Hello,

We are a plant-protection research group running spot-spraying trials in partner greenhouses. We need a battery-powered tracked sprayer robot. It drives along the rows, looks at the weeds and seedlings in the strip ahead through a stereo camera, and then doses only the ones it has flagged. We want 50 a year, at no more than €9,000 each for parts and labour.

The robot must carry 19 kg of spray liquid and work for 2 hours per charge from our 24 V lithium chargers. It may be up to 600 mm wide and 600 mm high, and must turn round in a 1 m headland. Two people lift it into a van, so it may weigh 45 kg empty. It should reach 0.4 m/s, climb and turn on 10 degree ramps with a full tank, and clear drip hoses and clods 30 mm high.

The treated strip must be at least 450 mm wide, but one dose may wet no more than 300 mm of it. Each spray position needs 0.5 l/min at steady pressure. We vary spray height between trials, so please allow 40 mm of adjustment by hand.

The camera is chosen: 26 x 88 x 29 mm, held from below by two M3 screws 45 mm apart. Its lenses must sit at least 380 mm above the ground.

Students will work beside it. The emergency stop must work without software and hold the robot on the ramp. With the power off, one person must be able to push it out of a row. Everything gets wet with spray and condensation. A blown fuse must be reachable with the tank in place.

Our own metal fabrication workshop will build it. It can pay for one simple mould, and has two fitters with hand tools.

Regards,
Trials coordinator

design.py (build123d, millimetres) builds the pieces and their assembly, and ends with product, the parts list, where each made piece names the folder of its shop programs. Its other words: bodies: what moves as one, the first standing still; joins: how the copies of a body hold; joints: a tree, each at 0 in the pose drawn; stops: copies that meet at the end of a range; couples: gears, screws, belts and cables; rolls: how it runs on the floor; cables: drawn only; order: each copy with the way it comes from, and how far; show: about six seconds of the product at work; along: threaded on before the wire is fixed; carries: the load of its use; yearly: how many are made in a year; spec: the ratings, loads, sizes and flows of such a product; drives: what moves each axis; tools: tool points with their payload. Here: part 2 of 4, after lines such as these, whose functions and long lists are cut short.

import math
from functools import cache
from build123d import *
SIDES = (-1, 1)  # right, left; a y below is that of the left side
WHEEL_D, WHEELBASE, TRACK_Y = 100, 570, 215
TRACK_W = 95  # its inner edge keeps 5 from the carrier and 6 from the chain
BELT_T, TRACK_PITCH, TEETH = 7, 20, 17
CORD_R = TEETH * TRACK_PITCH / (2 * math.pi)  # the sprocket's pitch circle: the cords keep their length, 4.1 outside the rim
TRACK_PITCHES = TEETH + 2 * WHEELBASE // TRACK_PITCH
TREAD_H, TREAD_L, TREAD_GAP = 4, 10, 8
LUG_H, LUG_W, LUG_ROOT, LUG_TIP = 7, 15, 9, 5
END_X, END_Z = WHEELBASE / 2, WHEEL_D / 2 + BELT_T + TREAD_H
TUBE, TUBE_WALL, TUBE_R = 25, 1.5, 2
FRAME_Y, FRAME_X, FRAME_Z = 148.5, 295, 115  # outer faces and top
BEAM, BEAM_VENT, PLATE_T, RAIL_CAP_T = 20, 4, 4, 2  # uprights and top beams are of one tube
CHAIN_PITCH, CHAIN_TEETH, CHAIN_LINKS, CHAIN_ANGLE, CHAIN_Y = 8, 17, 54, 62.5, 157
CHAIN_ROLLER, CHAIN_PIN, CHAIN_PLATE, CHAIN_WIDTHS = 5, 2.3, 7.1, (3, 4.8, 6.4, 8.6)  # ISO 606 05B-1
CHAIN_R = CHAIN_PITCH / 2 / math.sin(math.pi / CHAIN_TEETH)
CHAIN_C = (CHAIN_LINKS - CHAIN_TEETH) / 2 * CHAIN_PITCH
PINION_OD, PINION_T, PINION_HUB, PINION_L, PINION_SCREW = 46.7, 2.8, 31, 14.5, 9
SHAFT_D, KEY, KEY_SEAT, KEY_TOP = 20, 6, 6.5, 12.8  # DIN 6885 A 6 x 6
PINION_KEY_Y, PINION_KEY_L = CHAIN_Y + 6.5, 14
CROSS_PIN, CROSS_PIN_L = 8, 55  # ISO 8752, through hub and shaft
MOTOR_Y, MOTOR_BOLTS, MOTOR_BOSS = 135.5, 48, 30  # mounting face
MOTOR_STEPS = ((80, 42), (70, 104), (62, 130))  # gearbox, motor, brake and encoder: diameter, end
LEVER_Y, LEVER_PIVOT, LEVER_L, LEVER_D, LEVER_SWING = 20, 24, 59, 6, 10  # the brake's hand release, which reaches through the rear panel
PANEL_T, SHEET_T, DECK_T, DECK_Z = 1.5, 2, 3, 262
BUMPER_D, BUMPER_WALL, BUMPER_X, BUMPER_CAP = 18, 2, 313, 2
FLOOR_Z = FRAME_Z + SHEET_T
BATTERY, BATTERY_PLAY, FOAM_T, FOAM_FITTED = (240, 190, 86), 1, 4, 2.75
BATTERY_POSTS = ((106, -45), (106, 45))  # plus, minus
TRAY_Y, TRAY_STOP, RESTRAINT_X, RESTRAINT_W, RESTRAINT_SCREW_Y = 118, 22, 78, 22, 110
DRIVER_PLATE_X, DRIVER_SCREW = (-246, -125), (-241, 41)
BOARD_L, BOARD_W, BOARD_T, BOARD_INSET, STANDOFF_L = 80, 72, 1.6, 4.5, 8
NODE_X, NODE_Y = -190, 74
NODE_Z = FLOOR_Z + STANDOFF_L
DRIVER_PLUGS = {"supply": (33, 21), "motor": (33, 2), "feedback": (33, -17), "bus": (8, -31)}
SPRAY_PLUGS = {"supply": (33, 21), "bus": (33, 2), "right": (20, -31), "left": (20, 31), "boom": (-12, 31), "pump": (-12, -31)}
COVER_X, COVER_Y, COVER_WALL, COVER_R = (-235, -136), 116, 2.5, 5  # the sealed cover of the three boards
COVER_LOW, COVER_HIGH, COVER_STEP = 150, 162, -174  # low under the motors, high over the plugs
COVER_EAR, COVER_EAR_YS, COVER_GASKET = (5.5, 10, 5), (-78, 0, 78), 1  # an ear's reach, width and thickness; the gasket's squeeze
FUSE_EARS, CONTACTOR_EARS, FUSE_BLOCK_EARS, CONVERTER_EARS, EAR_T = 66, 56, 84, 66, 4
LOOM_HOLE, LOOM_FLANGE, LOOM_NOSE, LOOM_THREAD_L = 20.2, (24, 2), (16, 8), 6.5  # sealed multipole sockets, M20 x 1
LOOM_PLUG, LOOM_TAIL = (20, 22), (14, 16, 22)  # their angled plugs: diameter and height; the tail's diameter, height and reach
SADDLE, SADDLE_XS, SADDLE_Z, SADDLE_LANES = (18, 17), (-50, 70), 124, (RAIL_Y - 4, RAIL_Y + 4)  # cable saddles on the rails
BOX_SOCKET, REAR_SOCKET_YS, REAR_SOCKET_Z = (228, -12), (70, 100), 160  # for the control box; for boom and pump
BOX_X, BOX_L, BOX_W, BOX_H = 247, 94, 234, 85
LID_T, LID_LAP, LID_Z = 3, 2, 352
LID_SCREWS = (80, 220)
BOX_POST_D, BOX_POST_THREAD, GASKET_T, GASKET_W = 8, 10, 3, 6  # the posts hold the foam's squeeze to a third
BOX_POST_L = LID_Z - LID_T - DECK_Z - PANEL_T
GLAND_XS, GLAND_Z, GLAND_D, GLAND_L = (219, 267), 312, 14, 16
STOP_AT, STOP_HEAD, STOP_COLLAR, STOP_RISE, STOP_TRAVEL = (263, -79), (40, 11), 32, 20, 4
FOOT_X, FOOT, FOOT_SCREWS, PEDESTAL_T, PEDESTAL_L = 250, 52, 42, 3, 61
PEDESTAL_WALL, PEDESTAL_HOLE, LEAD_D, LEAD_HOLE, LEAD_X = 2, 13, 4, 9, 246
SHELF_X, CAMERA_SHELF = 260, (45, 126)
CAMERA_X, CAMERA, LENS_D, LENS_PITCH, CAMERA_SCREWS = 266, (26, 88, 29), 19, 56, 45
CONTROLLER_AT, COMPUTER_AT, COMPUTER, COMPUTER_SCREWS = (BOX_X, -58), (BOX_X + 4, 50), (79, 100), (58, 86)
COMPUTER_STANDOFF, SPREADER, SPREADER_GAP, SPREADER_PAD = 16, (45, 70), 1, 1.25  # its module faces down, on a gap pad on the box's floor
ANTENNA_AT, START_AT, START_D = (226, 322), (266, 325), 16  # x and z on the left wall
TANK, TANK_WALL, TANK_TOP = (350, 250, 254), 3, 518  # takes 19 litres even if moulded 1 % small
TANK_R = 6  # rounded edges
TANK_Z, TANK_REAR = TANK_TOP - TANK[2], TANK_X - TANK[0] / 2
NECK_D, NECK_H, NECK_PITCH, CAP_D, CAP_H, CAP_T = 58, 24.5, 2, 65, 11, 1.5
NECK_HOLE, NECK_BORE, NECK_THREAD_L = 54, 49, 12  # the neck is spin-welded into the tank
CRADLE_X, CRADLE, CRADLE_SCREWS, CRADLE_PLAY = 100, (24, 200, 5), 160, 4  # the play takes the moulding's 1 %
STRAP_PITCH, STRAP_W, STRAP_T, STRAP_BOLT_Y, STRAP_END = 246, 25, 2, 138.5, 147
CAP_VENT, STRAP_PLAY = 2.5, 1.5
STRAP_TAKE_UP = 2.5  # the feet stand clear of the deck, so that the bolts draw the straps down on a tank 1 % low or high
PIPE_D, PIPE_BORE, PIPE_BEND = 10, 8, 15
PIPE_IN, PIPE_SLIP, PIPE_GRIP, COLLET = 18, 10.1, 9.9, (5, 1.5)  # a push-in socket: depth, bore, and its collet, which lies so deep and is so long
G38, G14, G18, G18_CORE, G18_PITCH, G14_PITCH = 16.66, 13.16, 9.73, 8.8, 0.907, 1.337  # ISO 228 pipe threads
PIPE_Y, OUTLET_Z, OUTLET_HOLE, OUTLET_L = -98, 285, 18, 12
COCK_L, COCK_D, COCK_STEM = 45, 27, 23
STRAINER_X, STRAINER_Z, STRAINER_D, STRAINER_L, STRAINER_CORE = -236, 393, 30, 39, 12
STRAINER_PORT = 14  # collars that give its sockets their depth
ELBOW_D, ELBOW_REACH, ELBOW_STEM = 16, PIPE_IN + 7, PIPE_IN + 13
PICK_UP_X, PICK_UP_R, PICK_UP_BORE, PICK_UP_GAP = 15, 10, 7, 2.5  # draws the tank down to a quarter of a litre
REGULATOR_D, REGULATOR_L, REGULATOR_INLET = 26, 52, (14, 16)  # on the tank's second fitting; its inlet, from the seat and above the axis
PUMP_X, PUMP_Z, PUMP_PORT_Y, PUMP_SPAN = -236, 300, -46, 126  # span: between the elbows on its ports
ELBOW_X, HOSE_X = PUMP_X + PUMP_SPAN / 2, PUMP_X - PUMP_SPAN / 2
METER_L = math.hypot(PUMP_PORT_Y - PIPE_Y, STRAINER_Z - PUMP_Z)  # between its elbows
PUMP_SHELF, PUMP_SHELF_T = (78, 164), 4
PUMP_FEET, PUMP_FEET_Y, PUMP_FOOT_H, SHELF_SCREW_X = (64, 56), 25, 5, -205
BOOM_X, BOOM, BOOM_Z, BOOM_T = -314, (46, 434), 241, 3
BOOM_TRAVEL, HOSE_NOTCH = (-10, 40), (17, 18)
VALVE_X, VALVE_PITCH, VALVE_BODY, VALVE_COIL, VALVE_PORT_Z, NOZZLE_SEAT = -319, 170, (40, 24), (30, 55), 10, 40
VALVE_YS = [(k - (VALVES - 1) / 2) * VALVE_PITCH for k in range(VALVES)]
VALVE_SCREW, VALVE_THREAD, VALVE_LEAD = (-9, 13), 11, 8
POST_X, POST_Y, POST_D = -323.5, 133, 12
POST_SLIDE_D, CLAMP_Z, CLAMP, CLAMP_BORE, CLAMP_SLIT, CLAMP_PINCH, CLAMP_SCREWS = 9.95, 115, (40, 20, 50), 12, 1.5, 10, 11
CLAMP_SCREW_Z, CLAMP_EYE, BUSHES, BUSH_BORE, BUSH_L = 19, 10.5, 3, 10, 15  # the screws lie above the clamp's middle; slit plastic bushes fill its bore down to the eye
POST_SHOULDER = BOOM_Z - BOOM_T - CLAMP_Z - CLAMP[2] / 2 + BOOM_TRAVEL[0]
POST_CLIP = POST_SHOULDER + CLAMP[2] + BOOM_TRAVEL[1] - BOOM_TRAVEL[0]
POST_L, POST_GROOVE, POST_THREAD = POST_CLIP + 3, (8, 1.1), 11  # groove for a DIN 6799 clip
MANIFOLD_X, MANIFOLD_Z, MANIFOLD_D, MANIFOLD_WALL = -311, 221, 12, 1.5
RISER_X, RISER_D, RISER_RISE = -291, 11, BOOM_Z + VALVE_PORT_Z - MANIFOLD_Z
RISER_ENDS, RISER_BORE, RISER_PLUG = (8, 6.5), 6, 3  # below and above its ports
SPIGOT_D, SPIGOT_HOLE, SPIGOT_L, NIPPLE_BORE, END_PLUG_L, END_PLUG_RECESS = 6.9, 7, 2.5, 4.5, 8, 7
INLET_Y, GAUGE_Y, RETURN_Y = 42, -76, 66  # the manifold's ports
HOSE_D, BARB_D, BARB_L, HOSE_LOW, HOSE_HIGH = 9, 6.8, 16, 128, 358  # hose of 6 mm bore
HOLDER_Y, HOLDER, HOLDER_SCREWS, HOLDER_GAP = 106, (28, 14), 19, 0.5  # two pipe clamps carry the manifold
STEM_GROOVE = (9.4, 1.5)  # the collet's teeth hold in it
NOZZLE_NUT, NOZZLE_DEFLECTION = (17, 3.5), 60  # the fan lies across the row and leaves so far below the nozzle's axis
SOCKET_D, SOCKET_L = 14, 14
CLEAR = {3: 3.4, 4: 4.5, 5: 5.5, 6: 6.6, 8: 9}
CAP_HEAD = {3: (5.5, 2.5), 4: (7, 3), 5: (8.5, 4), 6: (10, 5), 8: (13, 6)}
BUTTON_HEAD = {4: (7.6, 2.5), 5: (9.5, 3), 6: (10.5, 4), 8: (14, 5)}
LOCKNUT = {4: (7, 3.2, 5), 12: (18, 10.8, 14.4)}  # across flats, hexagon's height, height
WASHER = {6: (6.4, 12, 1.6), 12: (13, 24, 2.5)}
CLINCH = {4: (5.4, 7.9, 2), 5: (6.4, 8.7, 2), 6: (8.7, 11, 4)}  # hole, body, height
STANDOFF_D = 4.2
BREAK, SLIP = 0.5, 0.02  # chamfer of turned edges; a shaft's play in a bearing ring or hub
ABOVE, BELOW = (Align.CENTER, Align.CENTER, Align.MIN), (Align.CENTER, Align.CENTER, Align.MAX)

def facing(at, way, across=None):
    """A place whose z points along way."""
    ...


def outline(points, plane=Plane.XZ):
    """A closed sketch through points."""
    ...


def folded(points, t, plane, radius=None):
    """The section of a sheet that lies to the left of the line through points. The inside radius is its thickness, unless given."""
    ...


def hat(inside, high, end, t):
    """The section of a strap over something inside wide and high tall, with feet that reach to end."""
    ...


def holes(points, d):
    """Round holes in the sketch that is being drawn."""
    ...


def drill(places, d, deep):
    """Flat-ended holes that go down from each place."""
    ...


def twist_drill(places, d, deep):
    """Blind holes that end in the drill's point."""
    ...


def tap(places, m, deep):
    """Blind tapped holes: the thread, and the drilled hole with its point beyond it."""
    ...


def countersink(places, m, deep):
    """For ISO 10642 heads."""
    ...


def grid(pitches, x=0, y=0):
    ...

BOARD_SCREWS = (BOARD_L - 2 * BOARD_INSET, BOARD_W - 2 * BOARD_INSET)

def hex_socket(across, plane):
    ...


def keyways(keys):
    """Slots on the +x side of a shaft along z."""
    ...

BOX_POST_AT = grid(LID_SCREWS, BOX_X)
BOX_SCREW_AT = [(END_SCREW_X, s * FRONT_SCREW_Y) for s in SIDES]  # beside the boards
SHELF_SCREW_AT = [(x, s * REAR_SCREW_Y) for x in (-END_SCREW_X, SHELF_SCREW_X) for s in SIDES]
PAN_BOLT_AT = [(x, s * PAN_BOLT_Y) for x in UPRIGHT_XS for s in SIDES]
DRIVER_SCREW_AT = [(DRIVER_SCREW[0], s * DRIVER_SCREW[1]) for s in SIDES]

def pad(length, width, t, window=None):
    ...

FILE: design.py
@cache
def make_restraint_pad():
    return pad(RESTRAINT_W, BATTERY[1] - 8, FOAM_T)


@cache
def make_battery_restraint():
    with BuildPart() as restraint:
        extrude(hat(BATTERY[1] + 2 * BATTERY_PLAY, BATTERY[2] + 2 * FOAM_FITTED, TRAY_Y, SHEET_T), amount=RESTRAINT_W / 2, both=True)
        drill([(0, s * RESTRAINT_SCREW_Y, SHEET_T) for s in SIDES], CLEAR[5], SHEET_T)
    return restraint.part


NODE_SCREW_AT = [p for y in (-NODE_Y, NODE_Y, 0) for p in grid(BOARD_SCREWS, NODE_X, y)]
COVER_SCREW_AT = [(x + s * COVER_EAR[0], y) for s, x in zip(SIDES, COVER_X) for y in COVER_EAR_YS]


@cache
def make_driver_plate():
    """Carries the three boards of the rear bay, and leads the bridges' heat into the belly pan. Screwed from below, it slides out from under the motors."""
    with BuildPart() as plate:
        with BuildSketch():
            with Locations((sum(DRIVER_PLATE_X) / 2, 0)):
                RectangleRounded(DRIVER_PLATE_X[1] - DRIVER_PLATE_X[0], 2 * TRAY_Y + 1, 3)
            holes(NODE_SCREW_AT + COVER_SCREW_AT, STANDOFF_D)
            holes(PAN_BOLT_AT[:2], CLINCH[5][0])
            holes(DRIVER_SCREW_AT, CLINCH[4][0])
        extrude(amount=SHEET_T)
    return plate.part


COVER_Z = FLOOR_Z + SHEET_T + GASKET_T - COVER_GASKET  # its rim
GLAND_X = NODE_X + DRIVER_PLUGS["supply"][0]
TOP_GLAND_YS = [*(s * NODE_Y + DRIVER_PLUGS[plug][1] for s in SIDES for plug in ("supply", "motor", "feedback")), *(SPRAY_PLUGS[plug][1] for plug in ("supply", "bus"))]
REAR_GLAND_Z = COVER_LOW - 12
COVER_GLAND_AT = [*(Pos(GLAND_X, y, COVER_HIGH) for y in TOP_GLAND_YS), *(facing((COVER_X[0], SPRAY_PLUGS[plug][1], REAR_GLAND_Z), (-1, 0, 0)) for plug in ("boom", "pump"))]


def cover_plan(inset, z, rear=COVER_X[0]):
    """The cover's outline at height z, drawn in by inset, from rear to its front."""
    with BuildSketch(Plane.XY.offset(z)) as plan:
        with Locations(((rear + COVER_X[1]) / 2, 0)):
            RectangleRounded(COVER_X[1] - rear - 2 * inset, 2 * (COVER_Y - inset), COVER_R - inset)
    return plan.sketch


@cache
def make_driver_cover():
    """Seals the three boards in. Its ears stand on standoffs, which set the gasket's squeeze; each lead comes in by a gland."""
    reach, wide, thick = COVER_EAR
    with BuildPart() as cover:
        extrude(cover_plan(0, COVER_Z), amount=COVER_LOW - COVER_Z)
        extrude(cover_plan(0, COVER_LOW, COVER_STEP), amount=COVER_HIGH - COVER_LOW)
        with BuildSketch(Plane.XY.offset(NODE_Z)), Locations(*[(x, y) for x in COVER_X for y in COVER_EAR_YS]):
            SlotCenterToCenter(2 * reach, wide)
        extrude(amount=thick)
        extrude(cover_plan(COVER_WALL, COVER_Z), amount=COVER_LOW - COVER_WALL - COVER_Z, mode=Mode.SUBTRACT)
        extrude(cover_plan(COVER_WALL, COVER_Z, COVER_STEP), amount=COVER_HIGH - COVER_WALL - COVER_Z, mode=Mode.SUBTRACT)
        drill(COVER_GLAND_AT, 12.3, COVER_WALL)
        drill([(*p, NODE_Z + thick) for p in COVER_SCREW_AT], CLEAR[3], thick)
    return cover.part


@cache
def make_cover_gasket():
    with BuildPart() as gasket:
        extrude(cover_plan(-1.5, 0), amount=GASKET_T)
        extrude(cover_plan(COVER_WALL + 1, 0), amount=GASKET_T, mode=Mode.SUBTRACT)
    return gasket.part


def board():
    with BuildPart() as blank:
        with BuildSketch():
            Rectangle(BOARD_L, BOARD_W)
            holes(grid(BOARD_SCREWS), 3.2)
        extrude(amount=BOARD_T)
    return blank.part


@cache
def make_motor_driver():
    return board()


@cache
def make_spray_board():
    return board()


@cache
def make_controller():
    return board()


# Control box and pedestal

CONTROLLER_SCREW_AT, COMPUTER_SCREW_AT = grid(BOARD_SCREWS, *CONTROLLER_AT), grid(COMPUTER_SCREWS, *COMPUTER_AT)


@cache
def make_control_box():
    """A tray folded from one blank; the long walls reach out to close the corners. Its floor lies bare on the deck, which carries the computer's heat off to hull and tank."""
    # The corners get a bead of sealant after coating, which isn't drawn
    t, a, b = PANEL_T, BOX_L / 2, BOX_W / 2
    here = lambda points: [(x - BOX_X, y, t) for x, y in points]
    with BuildPart() as box:
        extrude(folded([(-a, BOX_H), (-a, 0), (a, 0), (a, BOX_H)], t, Plane.XZ), amount=b - 3 * t, both=True)
        extrude(folded([(-b, BOX_H), (-b, 0), (b, 0), (b, BOX_H)], t, Plane.YZ), amount=a - 3 * t, both=True)
        with Locations(*[(s * (a - t / 2), 0, 3 * t) for s in SIDES]):
            Box(t, BOX_W, BOX_H - 3 * t, align=ABOVE)
        with Locations(*[(0, s * (b - t / 2), 3 * t) for s in SIDES]):
            Box(BOX_L - 2 * t - 0.4, t, BOX_H - 3 * t, align=ABOVE)
        drill(here(BOX_POST_AT + BOX_SCREW_AT), CLEAR[4], t)
        drill(here(CONTROLLER_SCREW_AT + COMPUTER_SCREW_AT), STANDOFF_D, t)
        drill(here([BOX_SOCKET]), LOOM_HOLE, t)
        drill([facing((x - BOX_X, -b, GLAND_Z - DECK_Z), (0, -1, 0)) for x in GLAND_XS], 12.2, t)
        for (x, z), d in ((ANTENNA_AT, 12), (START_AT, START_D)):
            drill([facing((x - BOX_X, b, z - DECK_Z), (0, 1, 0))], d + 0.2, t)
    return box.part


@cache
def make_box_post():
    with BuildPart() as post:
        Cylinder(BOX_POST_D / 2, BOX_POST_L, align=ABOVE)
        tap([(0, 0, BOX_POST_L), facing((0, 0, 0), (0, 0, -1))], 4, BOX_POST_THREAD)
    return post.part


@cache
def make_box_lid():
    with BuildPart() as lid:
        with BuildSketch():
            RectangleRounded(BOX_L + 2 * LID_LAP, BOX_W + 2 * LID_LAP, 1)
            holes(grid(LID_SCREWS), CLEAR[4])
            holes(grid((FOOT_SCREWS, FOOT_SCREWS), FOOT_X - BOX_X), CLINCH[4][0])
            holes([(STOP_AT[0] - BOX_X, STOP_AT[1])], 22.3)
            holes([(LEAD_X - BOX_X, 0)], LEAD_HOLE)
        extrude(amount=LID_T)
    return lid.part


@cache
def make_lid_gasket():
    with BuildPart() as gasket:
        with BuildSketch():
            RectangleRounded(BOX_L + LID_LAP, BOX_W + LID_LAP, 2)
            RectangleRounded(BOX_L + LID_LAP - 2 * GASKET_W, BOX_W + LID_LAP - 2 * GASKET_W, 2, mode=Mode.SUBTRACT)
            holes(grid(LID_SCREWS), BOX_POST_D + 1)
        extrude(amount=GASKET_T)
    return gasket.part


@cache
def make_pedestal_foot():
    with BuildPart() as foot:
        with BuildSketch():
            RectangleRounded(FOOT, FOOT, 1)
            holes(grid((FOOT_SCREWS, FOOT_SCREWS)), CLEAR[4])
            holes([(LEAD_X - FOOT_X, 0)], PEDESTAL_HOLE)
        extrude(amount=PEDESTAL_T)
    return foot.part


@cache
def make_pedestal_post():
    with BuildPart() as post:
        with BuildSketch():
            Rectangle(TUBE, TUBE)
            Rectangle(TUBE - 2 * PEDESTAL_WALL, TUBE - 2 * PEDESTAL_WALL, mode=Mode.SUBTRACT)
        extrude(amount=PEDESTAL_L)
    return post.part


@cache
def make_camera_shelf():
    with BuildPart() as shelf:
        with BuildSketch():
            RectangleRounded(*CAMERA_SHELF, 1)
            holes([(CAMERA_X - SHELF_X, s * CAMERA_SCREWS / 2) for s in SIDES], CLEAR[3])
            holes([(LEAD_X - SHELF_X, 0)], LEAD_HOLE)
        extrude(amount=PEDESTAL_T)
    return shelf.part


# Tank

def tank_body(inset):
    """The tank's outside, or with inset the room inside it. Two grooves underneath fit over the cradle bars."""
    deep = DECK_Z + CRADLE[2] - TANK_Z + 0.5
    length, width = (size + CRADLE_PLAY + 2 * inset * math.tan(math.pi / 8) for size in CRADLE[:2])
    with BuildPart() as body:
        with Locations((0, 0, inset)):
            Box(*(size - 2 * inset for size in TANK), align=ABOVE)
        fillet(body.edges(), TANK_R - inset)
        for s in SIDES:
            for z, flare in ((inset, deep), (inset + deep, 0)):
                with BuildSketch(Plane.XY.offset(z)), Locations((s * CRADLE_X, 0)):
                    RectangleRounded(length + 2 * flare, width + 2 * flare, 4 + inset * math.tan(math.pi / 8) + flare)
            loft(ruled=True, mode=Mode.SUBTRACT)
        in_grooves = lambda edge: abs(abs(edge.center().X) - CRADLE_X) < CRADLE[0]
        fillet(body.edges().filter_by(in_grooves).filter_by_position(Axis.Z, inset - 0.1, inset + 0.1), TANK_R - inset)
        fillet(body.edges().filter_by(in_grooves).filter_by_position(Axis.Z, inset + deep - 0.01, inset + deep + 0.01), 2 + inset)
    return body.part


OUTLET_AT, RETURN_AT = (facing((-TANK[0] / 2, y, OUTLET_Z - TANK_Z), (-1, 0, 0)) for y in (PIPE_Y, -PIPE_Y))


@cache
def make_tank():
    with BuildPart() as tank:
        add(tank_body(0))
        add(tank_body(TANK_WALL), mode=Mode.SUBTRACT)
        drill([(0, 0, TANK[2])], NECK_HOLE, TANK_WALL)
        drill([OUTLET_AT, RETURN_AT], OUTLET_HOLE, TANK_WALL)
    return tank.part


@cache
def make_filler_neck():
    """z = 0 seats on the tank; the top carries the cap's thread, M58 x 2."""
    with BuildPart() as neck:
        Cylinder(NECK_D / 2, NECK_H, align=ABOVE)
        chamfer(neck.edges().sort_by(Axis.Z)[-1], BREAK)
        Cylinder(NECK_HOLE / 2, TANK_WALL, align=BELOW)
        chamfer(neck.edges().sort_by(Axis.Z)[0], BREAK)
        drill([(0, 0, NECK_H)], NECK_BORE, NECK_H + TANK_WALL)
    return neck.part


@cache
def make_cradle_bar():
    with BuildPart() as bar:
        with BuildSketch():
            RectangleRounded(*CRADLE[:2], 4)
        extrude(amount=CRADLE[2])
        countersink([(0, s * CRADLE_SCREWS / 2, CRADLE[2]) for s in SIDES], 4, CRADLE[2])
    return bar.part


@cache
def make_tank_mat():
    with BuildPart() as mat:
        with BuildSketch():
            RectangleRounded(TANK[0] - 2 * TANK_R, TANK[1] - 2 * TANK_R, 3)
            with GridLocations(2 * CRADLE_X, 0, 2, 1):
                RectangleRounded(CRADLE[0] + 1, CRADLE[1] + 1, 4, mode=Mode.SUBTRACT)
        extrude(amount=TANK_Z - DECK_Z)
    return mat.part


STRAP_Z = DECK_Z + STRAP_TAKE_UP
STRAP_H = TANK_TOP + FOAM_FITTED - STRAP_Z


@cache
def make_tank_strap():
    with BuildPart() as strap:
        extrude(hat(TANK[1] + 2 * STRAP_PLAY, STRAP_H, STRAP_END, STRAP_T), amount=STRAP_W / 2, both=True)
        drill([(0, s * STRAP_BOLT_Y, STRAP_T) for s in SIDES], CLEAR[6], STRAP_T)
    return strap.part


@cache
def make_strap_pad():
    return pad(STRAP_W - 3, TANK[1] - 2 * TANK_R, FOAM_T)


# Pump shelf and suction pipes

PUMP_FOOT_AT = grid(PUMP_FEET, 0, PUMP_FEET_Y)


@cache
def make_pump_shelf():
    with BuildPart() as shelf:
        with BuildSketch():
            RectangleRounded(*PUMP_SHELF, 1)
            holes([(x - PUMP_X, y) for x, y in SHELF_SCREW_AT], CLEAR[4])
            holes(PUMP_FOOT_AT, 4)  # M4
        extrude(amount=PUMP_SHELF_T)
    return shelf.part


COCK_END = TANK_REAR - OUTLET_L - COCK_L
SUCTION_RUN, SUCTION_RISE = COCK_END + PIPE_IN - STRAINER_X, STRAINER_Z - STRAINER_CORE / 2 - OUTLET_Z
LINK_L = ELBOW_X - ELBOW_REACH + PIPE_IN - STRAINER_X - STRAINER_CORE / 2


@cache
def make_suction_pipe():
    with BuildPart() as pipe:
        with BuildLine():
            FilletPolyline((SUCTION_RUN, 0, 0), (0, 0, 0), (0, 0, SUCTION_RISE), radius=PIPE_BEND)  # bend radius
        with BuildSketch(Plane.YZ.offset(SUCTION_RUN)):
            Circle(PIPE_D / 2)
            holes([(0, 0)], PIPE_BORE)
        sweep()
    return pipe.part


@cache
def make_link_pipe():
    with BuildPart() as pipe:
        with BuildSketch():
            Circle(PIPE_D / 2)
            holes([(0, 0)], PIPE_BORE)
        extrude(amount=LINK_L)
    return pipe.part


# Boom

VALVE_SCREW_AT = [(VALVE_X + VALVE_SCREW[0], y + s * VALVE_SCREW[1]) for y in VALVE_YS for s in SIDES]
HOLDER_SCREW_AT = grid((HOLDER_SCREWS, 2 * HOLDER_Y), MANIFOLD_X)

@cache
def make_boom_plate():
    with BuildPart() as plate:
        with BuildSketch() as flat:
            RectangleRounded(*BOOM, 1)
            with Locations((BOOM[0] / 2, PUMP_PORT_Y)):
                RectangleRounded(2 * HOSE_NOTCH[0], HOSE_NOTCH[1], 6, mode=Mode.SUBTRACT)
            with Locations(*[(RISER_X - BOOM_X, y) for y in VALVE_YS]):
                Circle(RISER_D / 2 + 1, mode=Mode.SUBTRACT)
            holes([(x - BOOM_X, y) for x, y in VALVE_SCREW_AT], CLEAR[4])
            holes([(VALVE_X + VALVE_SCREW[0] - BOOM_X, y) for y in VALVE_YS], VALVE_LEAD)
            holes([(POST_X - BOOM_X, s * POST_Y) for s in SIDES], CLEAR[5])
            holes([(MANIFOLD_X - BOOM_X, RETURN_Y)], SOCKET_D + 3)
        extrude(amount=BOOM_T)
        countersink([(x - BOOM_X, y, BOOM_T) for x, y in HOLDER_SCREW_AT], 4, BOOM_T)
    return plate.part


@cache
def make_boom_post():
    """Screwed under the boom plate at z = 0, so that it can be set to its clamp. Its shoulder and an E-clip end the slide."""
    r, s, g, c = POST_D / 2, POST_SLIDE_D / 2, POST_GROOVE[0] / 2, BREAK
    with BuildPart() as post:
        revolve(outline([(0, 0), (r, 0), (r, -POST_SHOULDER), (s, -POST_SHOULDER), (s, -POST_CLIP), (g, -POST_CLIP), (g, -POST_CLIP - POST_GROOVE[1]), (s, -POST_CLIP - POST_GROOVE[1]),
                         (s, c - POST_L), (s - c, -POST_L), (0, -POST_L)]), Axis.Z)
        tap([(0, 0, 0)], 5, POST_THREAD)
    return post.part


CLAMP_FACE = -FRAME_X - PLATE_T - POST_X  # from the post's axis to the lug
CLAMP_THREAD = 10


@cache
def make_boom_clamp():
    """A slit block that guides the post in a stack of bushes, which stands on a step, and pinches it through the top one. The screw comes from -y."""
    with BuildPart() as clamp:
        with Locations((CLAMP_FACE, 0, 0)):
            Box(*CLAMP, align=(Align.MAX, Align.CENTER, Align.CENTER))
        drill([(0, 0, CLAMP[2] / 2)], CLAMP_EYE, CLAMP[2])
        drill([(0, 0, CLAMP[2] / 2)], CLAMP_BORE, BUSHES * BUSH_L)
        Box(CLAMP[0], CLAMP_SLIT, CLAMP[2], align=(Align.MAX, Align.CENTER, Align.CENTER), mode=Mode.SUBTRACT)
        pinch = [facing((-CLAMP_PINCH, -CLAMP[1] / 2, CLAMP_SCREW_Z), (0, -1, 0))]
        drill(pinch, 4, CLAMP[1])  # M4
        drill(pinch, CLEAR[4], CLAMP[1] / 2)
        tap([facing((CLAMP_FACE, s * CLAMP_SCREWS / 2, CLAMP_SCREW_Z), (1, 0, 0)) for s in SIDES], 4, CLAMP_THREAD)
    return clamp.part


PORT_AT = [facing((0, y, s * MANIFOLD_D / 2), (0, 0, s)) for y, s in ((INLET_Y, -1), (GAUGE_Y, -1), (RETURN_Y, 1))]


@cache
def make_manifold_tube():
    with BuildPart() as tube:
        with BuildSketch(Plane.XZ):
            Circle(MANIFOLD_D / 2)
            holes([(0, 0)], MANIFOLD_D - 2 * MANIFOLD_WALL)
        extrude(amount=BOOM[1] / 2, both=True)
        drill([facing((MANIFOLD_D / 2, y, 0), (1, 0, 0)) for y in VALVE_YS], SPIGOT_HOLE, MANIFOLD_D / 2)
        drill(PORT_AT, SPIGOT_HOLE, MANIFOLD_D / 2)
    return tube.part


@cache
def make_manifold_plug():
    r = MANIFOLD_D / 2 - MANIFOLD_WALL - 0.05
    with BuildPart() as plug:
        Cylinder(r, END_PLUG_L, align=BELOW)
        chamfer(plug.edges().group_by(Axis.Z)[0], BREAK)
        drill([(0, 0, 0)], END_PLUG_RECESS, END_PLUG_L / 2)
    return plug.part


RISER_DEEP = RISER_ENDS[0] + RISER_RISE + 3  # drilled from below


@cache
def make_riser():
    """z = 0 is its lower port; both ports face -x."""
    with BuildPart() as riser:
        revolve(outline([(RISER_BORE / 2, -RISER_ENDS[0]), (RISER_D / 2, -RISER_ENDS[0]), (RISER_D / 2, RISER_RISE + RISER_ENDS[1] - BREAK), (RISER_D / 2 - BREAK, RISER_RISE + RISER_ENDS[1]),
                         (0, RISER_RISE + RISER_ENDS[1]), (0, RISER_DEEP - RISER_ENDS[0] + 0.3 * RISER_BORE), (RISER_BORE / 2, RISER_DEEP - RISER_ENDS[0])]), Axis.Z)
        twist_drill([facing((-RISER_D / 2, 0, z), (-1, 0, 0)) for z in (0, RISER_RISE)], SPIGOT_HOLE, RISER_D / 2)
    return riser.part


@cache
def make_riser_plug():
    with BuildPart() as plug:
        Cylinder(RISER_BORE / 2 - 0.05, RISER_PLUG, align=ABOVE)
        chamfer(plug.edges().group_by(Axis.Z)[-1], 0.3)
    return plug.part


def nipple(*steps, bore=NIPPLE_BORE):
    """A spigot for silver solder below z = 0, and above it steps of (diameter, length)."""
    points, z = [(bore / 2, -SPIGOT_L), (SPIGOT_D / 2, -SPIGOT_L), (SPIGOT_D / 2, 0)], 0
    for d, length in steps:
        points, z = [*points, (d / 2, z), (d / 2, z + length)], z + length
    return outline([*points, (bore / 2, z)])


TEE_L = RISER_X - RISER_D / 2 - MANIFOLD_X - MANIFOLD_D / 2
STEM_L = RISER_X - RISER_D / 2 - VALVE_X - VALVE_BODY[0] / 2 + PIPE_IN
STEM_GROOVE_Z = STEM_L - PIPE_IN + sum(COLLET) + 1


@cache
def make_tee_nipple():
    with BuildPart() as tee:
        revolve(nipple((PIPE_D, TEE_L), (SPIGOT_D, SPIGOT_L)), Axis.Z)
    return tee.part


@cache
def make_valve_stem():
    with BuildPart() as stem:
        revolve(nipple((PIPE_D, STEM_GROOVE_Z), STEM_GROOVE, (PIPE_D, STEM_L - STEM_GROOVE_Z - STEM_GROOVE[1])), Axis.Z)
        chamfer(stem.edges().group_by(Axis.Z)[-1].sort_by(SortBy.RADIUS)[-1], BREAK)
    return stem.part


PORT_THREAD = 9


@cache
def make_port_socket():
    with BuildPart() as socket:
        revolve(nipple((SOCKET_D, SOCKET_L)), Axis.Z)
        drill([(0, 0, SOCKET_L)], G18, PORT_THREAD)  # G1/8
        drill([(0, 0, SOCKET_L)], G18_CORE, PORT_THREAD + 2)
    return socket.part



def round_track(distance):
    """The place on the track's inner face at that distance, along its cords, from its rearmost point: x along the track, y out of the loop."""
    arc = math.pi * CORD_R
    turn, s = divmod(distance + arc / 2, arc + WHEELBASE)
    on_arc = Pos(-END_X, 0) * Rot(0, 0, 180 - math.degrees(s / CORD_R)) * Pos(0, WHEEL_D / 2)
    on_run = Pos(s - arc - END_X, WHEEL_D / 2)
    return Rot(0, 0, 180 * turn) * (on_arc if s < arc else on_run)


@cache
def make_track():
    places = [round_track(k * TRACK_PITCH) for k in range(TRACK_PITCHES)]
    with BuildPart() as track:
        with BuildSketch():
            SlotCenterToCenter(WHEELBASE, WHEEL_D + 2 * BELT_T)
            SlotCenterToCenter(WHEELBASE, WHEEL_D, mode=Mode.SUBTRACT)
        extrude(amount=TRACK_W / 2, both=True)
        with BuildSketch(Plane.XY.offset(TREAD_GAP / 2), Plane.XY.offset(-TRACK_W / 2)):
            with Locations(*places), Locations((0, BELT_T + TREAD_H)):
                Rectangle(TREAD_L, TREAD_H + 1, align=(Align.CENTER, Align.MAX))
        extrude(amount=(TRACK_W - TREAD_GAP) / 2)
        with BuildSketch():
            with Locations(*places):
                Polygon((-LUG_ROOT / 2, 1), (-LUG_ROOT / 2, 0), (-LUG_TIP / 2, -LUG_H), (LUG_TIP / 2, -LUG_H), (LUG_ROOT / 2, 0), (LUG_ROOT / 2, 1), align=None)
        extrude(amount=LUG_W / 2, both=True)
    return track.part


def chain_pins():
    """Pins of the chain, clockwise; x runs from the lower sprocket to the upper one."""
    step, run = 360 / CHAIN_TEETH, CHAIN_C / CHAIN_PITCH
    pins = []
    for k in range(CHAIN_LINKS):
        turn, s = divmod(k + (90 + CHAIN_ANGLE) / step % 1, CHAIN_LINKS / 2)
        p = Vector(s * CHAIN_PITCH - CHAIN_C / 2, CHAIN_R) if s < run else Vector(CHAIN_C / 2, 0) + Vector(0, CHAIN_R).rotate(Axis.Z, (run - s) * step)
        pins.append(p.rotate(Axis.Z, 180 * turn) + Vector(CHAIN_C / 2, 0))
    return pins


@cache
def make_chain():
    pins = chain_pins()
    links = [Location((p + q) / 2, (0, 0, math.degrees(math.atan2((q - p).Y, (q - p).X)))) for p, q in zip(pins, pins[1:] + pins[:1])]
    with BuildPart() as chain:
        for layer, (inner, outer) in enumerate(zip(CHAIN_WIDTHS[:2], CHAIN_WIDTHS[1:3])):
            with BuildSketch(Plane.XY.offset(inner / 2), Plane.XY.offset(-outer / 2)):
                with Locations(*links[layer::2]):
                    SlotCenterToCenter(CHAIN_PITCH, CHAIN_PLATE - 0.4 * layer)
            extrude(amount=(outer - inner) / 2)
        with Locations(*pins):
            Cylinder(CHAIN_ROLLER / 2, CHAIN_WIDTHS[0])
            Cylinder(CHAIN_PIN / 2, CHAIN_WIDTHS[3])
    return chain.part


PINION_SCREW_AT = facing((0, PINION_HUB / 2, PINION_SCREW), (0, 1, 0))


@cache
def make_chain_sprocket():
    seat = CHAIN_ROLLER / 2 + 0.1
    with BuildPart() as sprocket:
        with BuildSketch():
            Circle(PINION_OD / 2)
            with PolarLocations(CHAIN_R, CHAIN_TEETH):
                Circle(seat, mode=Mode.SUBTRACT)
                Polygon((-seat / 2, -0.866 * seat), (2, -4.2), (2, 4.2), (-seat / 2, 0.866 * seat), align=None, mode=Mode.SUBTRACT)
        extrude(amount=PINION_T / 2, both=True)
        Cylinder(PINION_HUB / 2, PINION_L, align=ABOVE)
        with BuildSketch():
            Circle(SHAFT_D / 2)
            Rectangle(KEY_TOP, KEY, align=(Align.MIN, Align.CENTER))
        extrude(amount=PINION_L, both=True, mode=Mode.SUBTRACT)
        drill([PINION_SCREW_AT], 5, PINION_HUB / 2)
    return sprocket.part


MOTOR_LEADS = (-112, -123)  # power, and encoder with brake: along the axis
LEVER_AT = Pos(-LEVER_PIVOT, 0, LEVER_Y - MOTOR_Y)


@cache
def make_gearmotor():
    """z = 0 is the mounting face; the leads leave toward +x."""
    with BuildPart() as motor:
        start = 0
        for d, end in MOTOR_STEPS:
            with Locations((0, 0, -start)):
                Cylinder(d / 2, end - start, align=BELOW)
            start = end
        chamfer(motor.edges().filter_by(GeomType.CIRCLE).group_by(Axis.Z)[0], 2)
        with Locations((0, 0, sum(MOTOR_LEADS) / 2)):
            Box(MOTOR_STEPS[2][0] / 2 + 3, 18, 22, align=(Align.MIN, Align.CENTER, Align.CENTER))
        Cylinder(MOTOR_BOSS / 2, 3, align=ABOVE)
        drill([(0, 0, 3)], SHAFT_D + 0.1, 28)
        drill([(*p, 0) for p in grid((MOTOR_BOLTS, MOTOR_BOLTS))], 6, 13)
        with Locations(LEVER_AT):
            Sphere(LEVER_D / 2 + 2.05, mode=Mode.SUBTRACT)
            Box(15, LEVER_D + 0.1, LEVER_D + 3, align=(Align.MAX, Align.CENTER, Align.CENTER), mode=Mode.SUBTRACT)
    return motor.part


@cache
def make_brake_lever():
    """Its ball sits in the brake. Pushed outward it latches, and holds the brake off so that the robot can be pushed. A switch inside the brake is open until it is back."""
    with BuildPart() as lever:
        Sphere(LEVER_D / 2 + 2)
        with Locations(facing((0, 0, 0), (-1, 0, 0))):
            Cylinder(LEVER_D / 2, LEVER_L, align=ABOVE)
        chamfer(lever.edges().sort_by(Axis.X)[0], 1)
    return lever.part


@cache
def make_gearmotor_shaft():
    with BuildPart() as shaft:
        with Locations((0, 0, -25)):
            Cylinder(SHAFT_D / 2, 25 + CHAIN_Y + PINION_L - MOTOR_Y, align=ABOVE)
        extrude(keyways([(PINION_KEY_Y - MOTOR_Y, PINION_KEY_L)]), amount=KEY, mode=Mode.SUBTRACT)
    return shaft.part


def sleeve(bore, d, length):
    with BuildPart() as part:
        with BuildSketch():
            Circle(d / 2)
            holes([(0, 0)], bore)
        extrude(amount=length)
    return part.part


@cache
def bearing_ring(bore, d, width):
    with BuildPart() as ring:
        add(sleeve(bore, d, width))
        chamfer(ring.edges().filter_by(GeomType.CIRCLE), 0.3)
    return ring.part


@cache
def make_cross_pin():
    with BuildPart() as pin:
        add(sleeve(CROSS_PIN - 3, CROSS_PIN, CROSS_PIN_L))
        Box(CROSS_PIN, 1, CROSS_PIN_L, align=(Align.MIN, Align.CENTER, Align.MIN), mode=Mode.SUBTRACT)
    return pin.part


@cache
def make_clamp_bush():
    with BuildPart() as bush:
        add(sleeve(BUSH_BORE, CLAMP_BORE, BUSH_L))
        Box(CLAMP_BORE, CLAMP_SLIT, BUSH_L, align=(Align.MAX, Align.CENTER, Align.MIN), mode=Mode.SUBTRACT)
    return bush.part


@cache
def make_circlip(groove, t, wide):
    """For a bore; wide is the ring's mean width."""
    eyes = [(s * 2 * wide, 1.6 * wide - groove / 2) for s in SIDES]
    with BuildPart() as clip:
        with BuildSketch():
            Circle(groove / 2)
            holes([(0, -wide / 4)], groove - 2 * wide)
            with Locations(*eyes):
                Circle(wide)
            Rectangle(2.4 * wide, groove, align=(Align.CENTER, Align.MAX), mode=Mode.SUBTRACT)
            holes(eyes, 2)
        extrude(amount=t)
    return clip.part


@cache
def make_key(length):
    with BuildPart() as key:
        with BuildSketch():
            SlotOverall(length, KEY)
        extrude(amount=KEY)
    return key.part


@cache
def make_bumper_cap():
    with BuildPart() as cap:
        Cylinder(BUMPER_D / 2, BUMPER_CAP, align=ABOVE)
        fillet(cap.edges().group_by(Axis.Z)[-1], 1)
        Cylinder(BUMPER_D / 2 - BUMPER_WALL + 0.05, 11, align=BELOW)  # its ribs
        drill([(0, 0, 0)], BUMPER_D - 2 * BUMPER_WALL - 2.4, 11)
    return cap.part


@cache
def make_battery():
    with BuildPart() as battery:
        Box(*BATTERY, align=ABOVE)
        fillet(battery.edges().filter_by(Axis.Z), 6)
        with Locations(*[(*p, BATTERY[2]) for p in BATTERY_POSTS]):
            Cylinder(8, 3, align=ABOVE)
            Cylinder(5, 9, align=ABOVE)
    return battery.part


def power_part(ears, width, body, studs=()):
    """A base with two ears along y, a body of (x, y, z), and terminal studs on top."""
    with BuildPart() as part:
        with BuildSketch():
            RectangleRounded(width, ears + 12, 4)
            holes([(0, s * ears / 2) for s in SIDES], CLEAR[4])
        extrude(amount=EAR_T)
        with BuildSketch():
            RectangleRounded(*body[:2], 4)
        extrude(amount=body[2])
        if studs:
            with Locations(*[(*p, body[2]) for p in studs]):
                Cylinder(4, 8, align=ABOVE)
    return part.part


FUSE_BODY, CONTACTOR_BODY, FUSE_BLOCK_BODY, CONVERTER_BODY = (36, 52, 20), (40, 42, 44), (50, 70, 26), (44, 52, 24)
FUSE_STUDS, CONTACTOR_STUDS, FUSE_BLOCK_STUDS = ((0, -15), (9, 15), (-9, 15)), ((0, -11), (0, 11)), ((8, -27), (-12, -27), (8, 27))


@cache
def make_main_fuse():
    return power_part(FUSE_EARS, 20, FUSE_BODY, FUSE_STUDS)


@cache
def make_contactor():
    return power_part(CONTACTOR_EARS, 24, CONTACTOR_BODY, CONTACTOR_STUDS)


@cache
def make_fuse_block():
    with BuildPart() as block:
        add(power_part(FUSE_BLOCK_EARS, 40, FUSE_BLOCK_BODY, FUSE_BLOCK_STUDS))
        with Locations((8, 0, FUSE_BLOCK_BODY[2])), GridLocations(0, 7, 1, 6):
            Box(19, 5, 7, align=ABOVE)  # blade fuses
    return block.part


@cache
def make_converter():
    with BuildPart() as converter:
        add(power_part(CONVERTER_EARS, 30, CONVERTER_BODY))
        with Locations((0, 0, CONVERTER_BODY[2])), GridLocations(6, 0, 6, 1):
            Box(3, CONVERTER_BODY[1], 5, align=BELOW, mode=Mode.SUBTRACT)  # fins
    return converter.part


@cache
def make_isolator():
    """Stands on the panel at z = 0."""
    with BuildPart() as switch:
        Cylinder(15, 5, align=ABOVE)
        Box(8, 28, 18, align=ABOVE)
        Cylinder(11, 36, align=BELOW)
    return switch.part


@cache
def make_charge_socket():
    with BuildPart() as socket:
        Cylinder(12.5, 12, align=ABOVE)
        chamfer(socket.edges().group_by(Axis.Z)[-1], 1.5)
        Cylinder(10, 18, align=BELOW)
    return socket.part


@cache
def make_panel_nut(d, across, high):
    with BuildPart() as nut:
        with BuildSketch():
            RegularPolygon(across / 2, 6, major_radius=False)
            holes([(0, 0)], d)
        extrude(amount=high)
    return nut.part


@cache
def make_gland(lead=0):
    """Round a lead of that diameter, or blanked."""
    with BuildPart() as gland:
        Cylinder(GLAND_D / 2, GLAND_L, align=ABOVE)
        chamfer(gland.edges().group_by(Axis.Z)[-1], 0.8)
        Cylinder(6, 8, align=BELOW)
        drill([(0, 0, GLAND_L)], 7, 2)  # the seal lies just inside
        if lead:
            Hole(lead / 2)
    return gland.part


@cache
def make_loom_socket():
    """Its flange seals on the panel at z = 0."""
    with BuildPart() as socket:
        Cylinder(LOOM_FLANGE[0] / 2, LOOM_FLANGE[1], align=ABOVE)
        Cylinder(LOOM_NOSE[0] / 2, LOOM_FLANGE[1] + LOOM_NOSE[1], align=ABOVE)
        Cylinder(10, LOOM_THREAD_L, align=BELOW)
    return socket.part


@cache
def make_loom_plug():
    """Its coupling ring screws onto the socket's nose at z = 0; the leads leave toward -y."""
    with BuildPart() as plug:
        Cylinder(LOOM_PLUG[0] / 2, LOOM_PLUG[1] + 2, align=ABOVE)
        chamfer(plug.edges().group_by(Axis.Z)[-1], 1)
        with Locations(facing((0, 0, LOOM_TAIL[1]), (0, -1, 0))):
            Cylinder(LOOM_TAIL[0] / 2, LOOM_TAIL[2], align=ABOVE)
        drill([facing((0, 0, 0), (0, 0, -1))], *LOOM_NOSE)
    return plug.part


ANTENNA_STUD, START_DEEP = 10, 26


@cache
def make_antenna():
    with BuildPart() as antenna:
        Cylinder(18, 14, align=ABOVE)
        fillet(antenna.edges().group_by(Axis.Z)[-1], 5)
        Cylinder(6, ANTENNA_STUD, align=BELOW)
    return antenna.part


@cache
def make_start_button():
    with BuildPart() as button:
        Cylinder(START_D / 2 + 1.5, 2, align=ABOVE)
        Cylinder(START_D / 2 - 2, 3.5, align=ABOVE)
        Cylinder(START_D / 2, START_DEEP, align=BELOW)
    return button.part


@cache
def make_grommet(t, bore, hole, outside):
    r, g, o = bore / 2, hole / 2, outside / 2
    with BuildPart() as grommet:
        revolve(outline([(r, 2), (o - 1, 2), (o, 1), (o, 0), (g, 0), (g, -t), (o, -t), (o, -t - 1), (o - 1, -t - 2), (r, -t - 2)]), Axis.Z)
    return grommet.part


@cache
def make_cable_saddle():
    with BuildPart() as saddle:
        with BuildSketch(Plane.YZ), Locations((0, SADDLE[1] / 2)):
            RectangleRounded(*SADDLE, 1)
            RectangleRounded(SADDLE[0] - 3, SADDLE[1] - 4, 2, mode=Mode.SUBTRACT)
        extrude(amount=3, both=True)
        Box(SADDLE[0], SADDLE[0], 2, align=ABOVE)
    return saddle.part


@cache
def make_heat_pad(*size):
    with BuildPart() as gap_pad:
        Box(*size, align=ABOVE)
    return gap_pad.part


COMPUTER_H = 18


@cache
def make_computer():
    with BuildPart() as computer:
        with BuildSketch():
            RectangleRounded(*COMPUTER, 3)
            holes(grid(COMPUTER_SCREWS), 3.2)
        extrude(amount=BOARD_T)
        with Locations((-28, 0, BOARD_T)):
            Box(22, 72, COMPUTER_H - BOARD_T, align=ABOVE)  # sockets
        Box(*SPREADER, COMPUTER_STANDOFF - PANEL_T - SPREADER_GAP, align=BELOW)  # the module in its heat spreader
    return computer.part


STOP_DEEP = 47


@cache
def make_stop_body():
    with BuildPart() as body:
        Cylinder(STOP_COLLAR / 2, STOP_RISE - STOP_HEAD[1] + 1, align=ABOVE)
        Cylinder(11, 14, align=BELOW)
        drill([(0, 0, STOP_RISE)], 18.2, STOP_RISE - 1)
    return body.part


@cache
def make_stop_head():
    low = STOP_RISE - STOP_HEAD[1]
    with BuildPart() as head:
        revolve(outline([(0, STOP_RISE), (STOP_HEAD[0] / 2 - BREAK, STOP_RISE), (STOP_HEAD[0] / 2, STOP_RISE - BREAK), (STOP_HEAD[0] / 2, low), (STOP_COLLAR / 2 + 0.2, low),
                         (STOP_COLLAR / 2 + 0.2, low + 1 + STOP_TRAVEL), (9, low + 1 + STOP_TRAVEL), (9, 1 + STOP_TRAVEL), (0, 1 + STOP_TRAVEL)]), Axis.Z)
    return head.part


@cache
def make_stop_contacts():
    with BuildPart() as contacts:
        with Locations((0, 0, -14)):
            Box(29, 29, 6, align=BELOW)
            with GridLocations(10, 0, 2, 1):
                Box(9.7, 38, STOP_DEEP - 14, align=BELOW)
    return contacts.part


@cache
def make_camera():
    with BuildPart() as camera:
        Box(*CAMERA, align=ABOVE)
        fillet(camera.edges(), 0.8)
        drill([facing((CAMERA[0] / 2, s * LENS_PITCH / 2, CAMERA[2] / 2), (1, 0, 0)) for s in SIDES], LENS_D, 3)
        drill([facing((0, s * CAMERA_SCREWS / 2, 0), (0, 0, -1)) for s in SIDES], 3, 6)
    return camera.part


@cache
def make_lens():
    with BuildPart() as lens:
        Cylinder(LENS_D / 2, 4.5, align=ABOVE)
        fillet(lens.edges().group_by(Axis.Z)[-1], 0.8)
    return lens.part


@cache
def make_filler_cap():
    """z = 0 seats on the neck's rim."""
    with BuildPart() as cap:
        with Locations((0, 0, CAP_T)):
            Cylinder(CAP_D / 2, CAP_H, align=BELOW)
        fillet(cap.edges().group_by(Axis.Z)[-1], 0.8)
        drill([(0, 0, 0)], NECK_D, CAP_H)
        drill([(0, 0, CAP_T)], CAP_VENT, CAP_T)
    return cap.part


@cache
def make_tank_outlet():
    with BuildPart() as outlet:
        revolve(outline([(5, -TANK_WALL), (OUTLET_HOLE / 2, -TANK_WALL), (OUTLET_HOLE / 2, 0), (14, 0), (14, 3), (12, 3), (12, OUTLET_L), (G38 / 2, OUTLET_L), (G38 / 2, 2), (5, 2)]), Axis.Z)
    return outlet.part


@cache
def make_pick_up():
    """Its flange lies in the outlet, under the shut-off valve; x = 0 is the tank's rear wall, and its mouth faces the floor."""
    drop = OUTLET_Z - TANK_Z - TANK_WALL - PICK_UP_GAP
    with BuildPart() as elbow:
        with BuildLine():
            FilletPolyline((-3, 0, 0), (PICK_UP_X, 0, 0), (PICK_UP_X, 0, -drop), radius=PICK_UP_R)
        with BuildSketch(Plane.YZ.offset(-3)):
            Circle(PIPE_D / 2)
            holes([(0, 0)], PICK_UP_BORE)
        sweep()
        with BuildSketch(Plane.YZ.offset(-3)):
            Circle(7)
            holes([(0, 0)], PICK_UP_BORE)
        extrude(amount=1)
    return elbow.part


@cache
def make_regulator():
    """Screws into the tank's fitting at x = 0 and spills into the tank; its barb stands up, its spring and knob lie toward -x."""
    r, (back, high) = REGULATOR_D / 2, REGULATOR_INLET
    with BuildPart() as regulator:
        revolve(outline([(9, PIPE_BORE / 2), (9, G38 / 2), (0, G38 / 2), (0, r), (-2 * back, r), (-2 * back, r - 4), (10 - REGULATOR_L, r - 4), (10 - REGULATOR_L, r - 1),
                         (-REGULATOR_L, r - 1), (-REGULATOR_L, 0), (-back - 3, 0), (-back - 3, PIPE_BORE / 2)]), Axis.X)
        with Locations((-back, 0, r - 3)):
            Cylinder(HOSE_D / 2 + 1, high - r + 3, align=ABOVE)
            Cylinder(BARB_D / 2, high - r + 3 + BARB_L, align=ABOVE)
        drill([(-back, 0, high + BARB_L)], NIPPLE_BORE, high + BARB_L)
    return regulator.part


def push_in(places):
    """Sockets for 10 mm tube that go down from each place."""
    drill(places, PIPE_GRIP, PIPE_IN)
    drill(places, PIPE_SLIP, COLLET[0])
    drill([p * Pos(0, 0, -sum(COLLET)) for p in places], PIPE_SLIP, PIPE_IN - sum(COLLET))


@cache
def make_shut_off_valve():
    """Screws into the outlet at x = 0 and runs toward -x, to a push-in socket."""
    r, b = COCK_D / 2, PIPE_BORE / 2
    with BuildPart() as valve:
        revolve(outline([(9, b), (9, G38 / 2), (0, G38 / 2), (0, r + 0.7), (-18, r + 0.7), (-18, r), (1 - COCK_L, r), (-COCK_L, r - 1), (-COCK_L, b)]), Axis.X)
        push_in([facing((-COCK_L, 0, 0), (-1, 0, 0))])
        drill([(-COCK_STEM, 0, COCK_D)], 6.1, COCK_D - 7)
        drill([(-COCK_STEM, 0, 9.1)], 8.1, 2.1)
    return valve.part


@cache
def make_shut_off_handle():
    with BuildPart() as handle:
        with BuildSketch(Plane.XY.offset(COCK_D / 2 + 1)):
            RectangleRounded(40, 13, 2)
        extrude(amount=3)
        with Locations((0, 0, 7)):
            Cylinder(3, COCK_D / 2 - 6, align=ABOVE)
            Cylinder(4, 2, align=ABOVE)  # the collar that keeps the stem in
    return handle.part


@cache
def make_strainer():
    """Its bowl lies along y; the inlet faces down and the outlet forward."""
    with BuildPart() as strainer:
        Cylinder(STRAINER_D / 2, STRAINER_L, rotation=(90, 0, 0))
        fillet(strainer.edges().filter_by(GeomType.CIRCLE), 0.8)
        reach = STRAINER_CORE / 2 + PIPE_IN
        ports = [facing((0, 0, -reach), (0, 0, -1)), facing((reach, 0, 0), (1, 0, 0))]
        with Locations(*ports):
            Cylinder(STRAINER_PORT / 2, PIPE_IN, align=BELOW)
        Cylinder(STRAINER_CORE / 2 - 1, STRAINER_L - 8, rotation=(90, 0, 0), mode=Mode.SUBTRACT)
        push_in(ports)
        drill(ports, PIPE_BORE, reach)
    return strainer.part


def elbow(along_x, along_z, bore):
    """Two legs from a corner at the origin. Each is steps of (diameter, end); one that ends at the body's size is a push-in socket."""
    with BuildPart() as fitting:
        for way, steps in (((1, 0, 0), along_x), ((0, 0, 1), along_z)):
            with Locations(facing((0, 0, 0), way)):
                for d, end in steps:
                    Cylinder(d / 2, end, align=ABOVE)
        Box(*3 * [along_x[0][0] + 0.4])
        for way, steps in (((1, 0, 0), along_x), ((0, 0, 1), along_z)):
            mouth = [facing(Vector(way) * steps[-1][1], way)]
            drill(mouth, bore, steps[-1][1] + bore / 2 + 0.5)
            if steps[-1][0] == ELBOW_D:
                push_in(mouth)
    return fitting.part


@cache
def make_union_elbow():
    return elbow([(ELBOW_D, ELBOW_REACH)], [(ELBOW_D, ELBOW_REACH)], 7)


@cache
def make_stem_elbow():
    return elbow([(ELBOW_D, 10), (PIPE_D, ELBOW_STEM)], [(ELBOW_D, ELBOW_REACH)], 7)


BARB_START = 8


@cache
def make_barb_elbow():
    return elbow([(PIPE_D, ELBOW_STEM)], [(HOSE_D, BARB_START), (BARB_D, BARB_START + BARB_L)], NIPPLE_BORE)


@cache
def make_flow_meter():
    stems = METER_L - 2 * (ELBOW_REACH - PIPE_IN)
    with BuildPart() as meter:
        Cylinder(PIPE_D / 2, stems)
        Cylinder(10, 46)
        Box(18, 20, 24, align=(Align.CENTER, Align.MIN, Align.CENTER))  # sensor
        Cylinder(3.5, stems, mode=Mode.SUBTRACT)
    return meter.part


PUMP_SWITCH_AT = facing((0, -64, -8), (0, -1, 0))
PUMP_PORT = PUMP_SPAN / 2 - ELBOW_STEM + PIPE_IN  # from the axis to a port's mouth
PUMP_BASE = DECK_Z + PUMP_SHELF_T + PUMP_FOOT_H - PUMP_Z  # underside of its base, from the axis


@cache
def make_pump_head():
    """The pump's axis is y."""
    with BuildPart() as head:
        for y, length in ((-54, 16), (-28, 10)):
            with BuildSketch(Plane.XZ.offset(-y)):
                RectangleRounded(62, 60, 20)
            extrude(amount=-length)
        with BuildSketch(Plane.XZ.offset(64)):
            Circle(24)
        extrude(amount=-40)
        with Locations(*[facing((x, -54, z), (0, -1, 0)) for x, z in grid((42, 40))]):
            Cylinder(3, 2, align=ABOVE)  # screws
        with Locations((0, PUMP_PORT_Y, 0)):
            Cylinder(7.5, 2 * PUMP_PORT, rotation=(0, 90, 0))
        ports = [facing((s * PUMP_PORT, PUMP_PORT_Y, 0), (s, 0, 0)) for s in SIDES]
        push_in(ports)
        drill(ports, 7, PUMP_PORT)
        drill([PUMP_SWITCH_AT], 16, 6)
    return head.part


@cache
def make_pump_switch():
    with BuildPart() as switch:
        with Locations((-2, -64, 6)):
            Box(38, 17, 33, align=(Align.CENTER, Align.MAX, Align.MAX))
        fillet(switch.edges().filter_by(Axis.Z).group_by(Axis.Y)[0], 3)
        with Locations(PUMP_SWITCH_AT):
            Cylinder(8, 5, align=BELOW)
    return switch.part


PUMP_END = 76


@cache
def make_pump_motor():
    with BuildPart() as motor:
        with BuildSketch(Plane.XZ.offset(18)):
            Circle(26)
        extrude(amount=-18 - PUMP_END)
        fillet(motor.edges().group_by(Axis.Y)[-1], 4)
        with BuildSketch(Plane.XY.offset(PUMP_BASE)):
            with Locations((0, PUMP_FEET_Y)):
                RectangleRounded(PUMP_FEET[0] + 14, PUMP_FEET[1] + 14, 7)
            holes(PUMP_FOOT_AT, CLEAR[4])
        extrude(amount=3)
        with Locations((0, PUMP_FEET_Y, PUMP_BASE)):
            Box(30, PUMP_FEET[1], 10, align=ABOVE)
    return motor.part


@cache
def make_pump_foot():
    # The screw clamps a steel sleeve in the foot, which is drawn in one with its rubber
    return sleeve(CLEAR[4], 13, PUMP_FOOT_H)


@cache
def make_solenoid_valve():
    """Stands on the boom at z = 0: push-in inlet toward +x, nozzle holder toward -x, lead through the base."""
    inlet, outlet = facing((VALVE_BODY[0] / 2, 0, VALVE_PORT_Z), (1, 0, 0)), facing((-NOZZLE_SEAT, 0, VALVE_PORT_Z), (-1, 0, 0))
    with BuildPart() as valve:
        Box(VALVE_BODY[0], *VALVE_BODY, align=ABOVE)
        Box(VALVE_COIL[0], *VALVE_COIL, align=ABOVE)
        Cylinder(6.5, VALVE_COIL[1] + 6, align=ABOVE)
        chamfer(valve.edges().group_by(Axis.Z)[-1], 1.5)
        with Locations(outlet):
            Cylinder(13.5, NOZZLE_SEAT - VALVE_BODY[0] / 2, align=BELOW)
        push_in([inlet])
        drill([inlet], NIPPLE_BORE, NOZZLE_SEAT + VALVE_BODY[0] / 2)
        drill([outlet], G14, 10)
        drill([facing((VALVE_SCREW[0], s * VALVE_SCREW[1], 0), (0, 0, -1)) for s in SIDES], 4, VALVE_THREAD)
    return valve.part


@cache
def make_coil_cover():
    with BuildPart() as cover:
        with BuildSketch():
            RectangleRounded(VALVE_COIL[0] + 2, VALVE_COIL[0] + 2, 1)
            holes([(0, 0)], 13)
        extrude(amount=2)
    return cover.part

@cache
def make_nozzle():
    """z = 0 is the valve's face. The jet strikes a slope in the tip, which spreads it along x and throws it toward -y."""
    slope = 1 / math.tan(math.radians(NOZZLE_DEFLECTION))
    with BuildPart() as nozzle:
        with Locations((0, 0, -9)):
            Cylinder(G14 / 2, 13, align=ABOVE)
        extrude(hex_socket(15, Plane.XY.offset(4)), amount=8)
        Cylinder(5, 18, align=ABOVE)
        drill([(0, 0, 9)], NIPPLE_BORE, 18)
        drill([(0, 0, 13)], 1, 4)
        extrude(outline([(1, 12), (1, 13), (-6, 13 + 7 * slope), (-6, 12)], Plane.YZ), amount=6, both=True, mode=Mode.SUBTRACT)
    return nozzle.part


@cache
def make_hose_clamp():
    # Drawn in one with the hose's wall that it squeezes
    with BuildPart() as clamp:
        add(sleeve(BARB_D, HOSE_D + 1.2, 6))
        with Locations((HOSE_D / 2 + 0.2, 0, 0)):
            Box(2, 4, 6, align=(Align.MIN, Align.CENTER, Align.MIN))  # its ear, pinched shut
    return clamp.part


HOLDER_H = BOOM_Z - BOOM_T - MANIFOLD_Z


@cache
def make_pipe_clamp_half():
    """The pipe's axis is y."""
    with BuildPart() as half:
        with BuildSketch(Plane.XY.offset(HOLDER_GAP / 2)):
            RectangleRounded(*HOLDER, 2)
            holes([(s * HOLDER_SCREWS / 2, 0) for s in SIDES], CLEAR[4])
        extrude(amount=HOLDER_H - HOLDER_GAP / 2)
        Cylinder(MANIFOLD_D / 2, HOLDER[1], rotation=(90, 0, 0), mode=Mode.SUBTRACT)
    return half.part


TAIL_HEXAGON, GAUGE_L = 5, 38


@cache
def make_hose_tail():
    with BuildPart() as tail:
        extrude(hex_socket(14, Plane.XY), amount=TAIL_HEXAGON)
        Cylinder(BARB_D / 2, TAIL_HEXAGON + BARB_L, align=ABOVE)
        Cylinder(G18 / 2, 7, align=BELOW)
        Hole(NIPPLE_BORE / 2)
    return tail.part


@cache
def make_transducer():
    with BuildPart() as sensor:
        with BuildSketch():
            RegularPolygon(8.5, 6, major_radius=False)
        extrude(amount=7)
        Cylinder(8, GAUGE_L, align=ABOVE)
        Cylinder(G18 / 2, 7, align=BELOW)
    return sensor.part


# Standard fasteners

@cache
def cap_screw(m, length):
    """ISO 4762."""
    head, key = CAP_HEAD[m]
    with BuildPart() as screw:
        revolve(outline([(0, m), (head / 2 - m / 10, m), (head / 2, 0.9 * m), (head / 2, 0), (m / 2, 0), (m / 2, m / 10 - length), (0.4 * m, -length), (0, -length)]), Axis.Z)
        extrude(hex_socket(key, Plane.XY.offset(m)), amount=-0.55 * m, mode=Mode.SUBTRACT)
    return screw.part


@cache
def button_screw(m, length):
    """ISO 7380."""
    (head, key), high = BUTTON_HEAD[m], 0.55 * m
    with BuildPart() as screw:
        with BuildSketch(Plane.XZ):
            with BuildLine():
                Polyline((0.22 * head, high), (0, high), (0, -length), (0.4 * m, -length), (m / 2, m / 10 - length), (m / 2, 0), (head / 2, 0), (head / 2, 0.15 * high))
                RadiusArc((0.22 * head, high), (head / 2, 0.15 * high), 0.6 * head)
            make_face()
        revolve(axis=Axis.Z)
        extrude(hex_socket(key, Plane.XY.offset(high)), amount=-0.6 * high, mode=Mode.SUBTRACT)
    return screw.part


@cache
def countersunk_screw(m, length):
    """ISO 10642."""
    with BuildPart() as screw:
        revolve(outline([(0, 0), (1.12 * m, 0), (m / 2, -0.62 * m), (m / 2, m / 10 - length), (0.4 * m, -length), (0, -length)]), Axis.Z)
        extrude(hex_socket(BUTTON_HEAD[m][1], Plane.XY), amount=-0.44 * m, mode=Mode.SUBTRACT)
    return screw.part


@cache
def hexagon_screw(m, length, across, high):
    """ISO 4017."""
    with BuildPart() as screw:
        revolve(outline([(0, 0), (m / 2, 0), (m / 2, 0.6 - length), (m / 2 - 0.6, -length), (0, -length)]), Axis.Z)
        extrude(hex_socket(across, Plane.XY), amount=high)
    return screw.part


@cache
def set_screw(m, length):
    """ISO 4026."""
    with BuildPart() as screw:
        revolve(outline([(0, 0), (m / 2, 0), (m / 2, 0.6 - length), (m / 2 - 0.6, -length), (0, -length)]), Axis.Z)
        extrude(hex_socket(m / 2, Plane.XY), amount=-0.4 * length, mode=Mode.SUBTRACT)
    return screw.part


@cache
def locknut(m):
    """ISO 7040."""
    across, hexagon, high = LOCKNUT[m]
    with BuildPart() as nut:
        extrude(hex_socket(across, Plane.XY), amount=hexagon)
        with Locations((0, 0, hexagon)):
            Cone(0.47 * across, 0.4 * across, high - hexagon, align=ABOVE)
        drill([(0, 0, high)], m, high)
    return nut.part


@cache
def washer(m):
    """ISO 7089."""
    return sleeve(*WASHER[m])
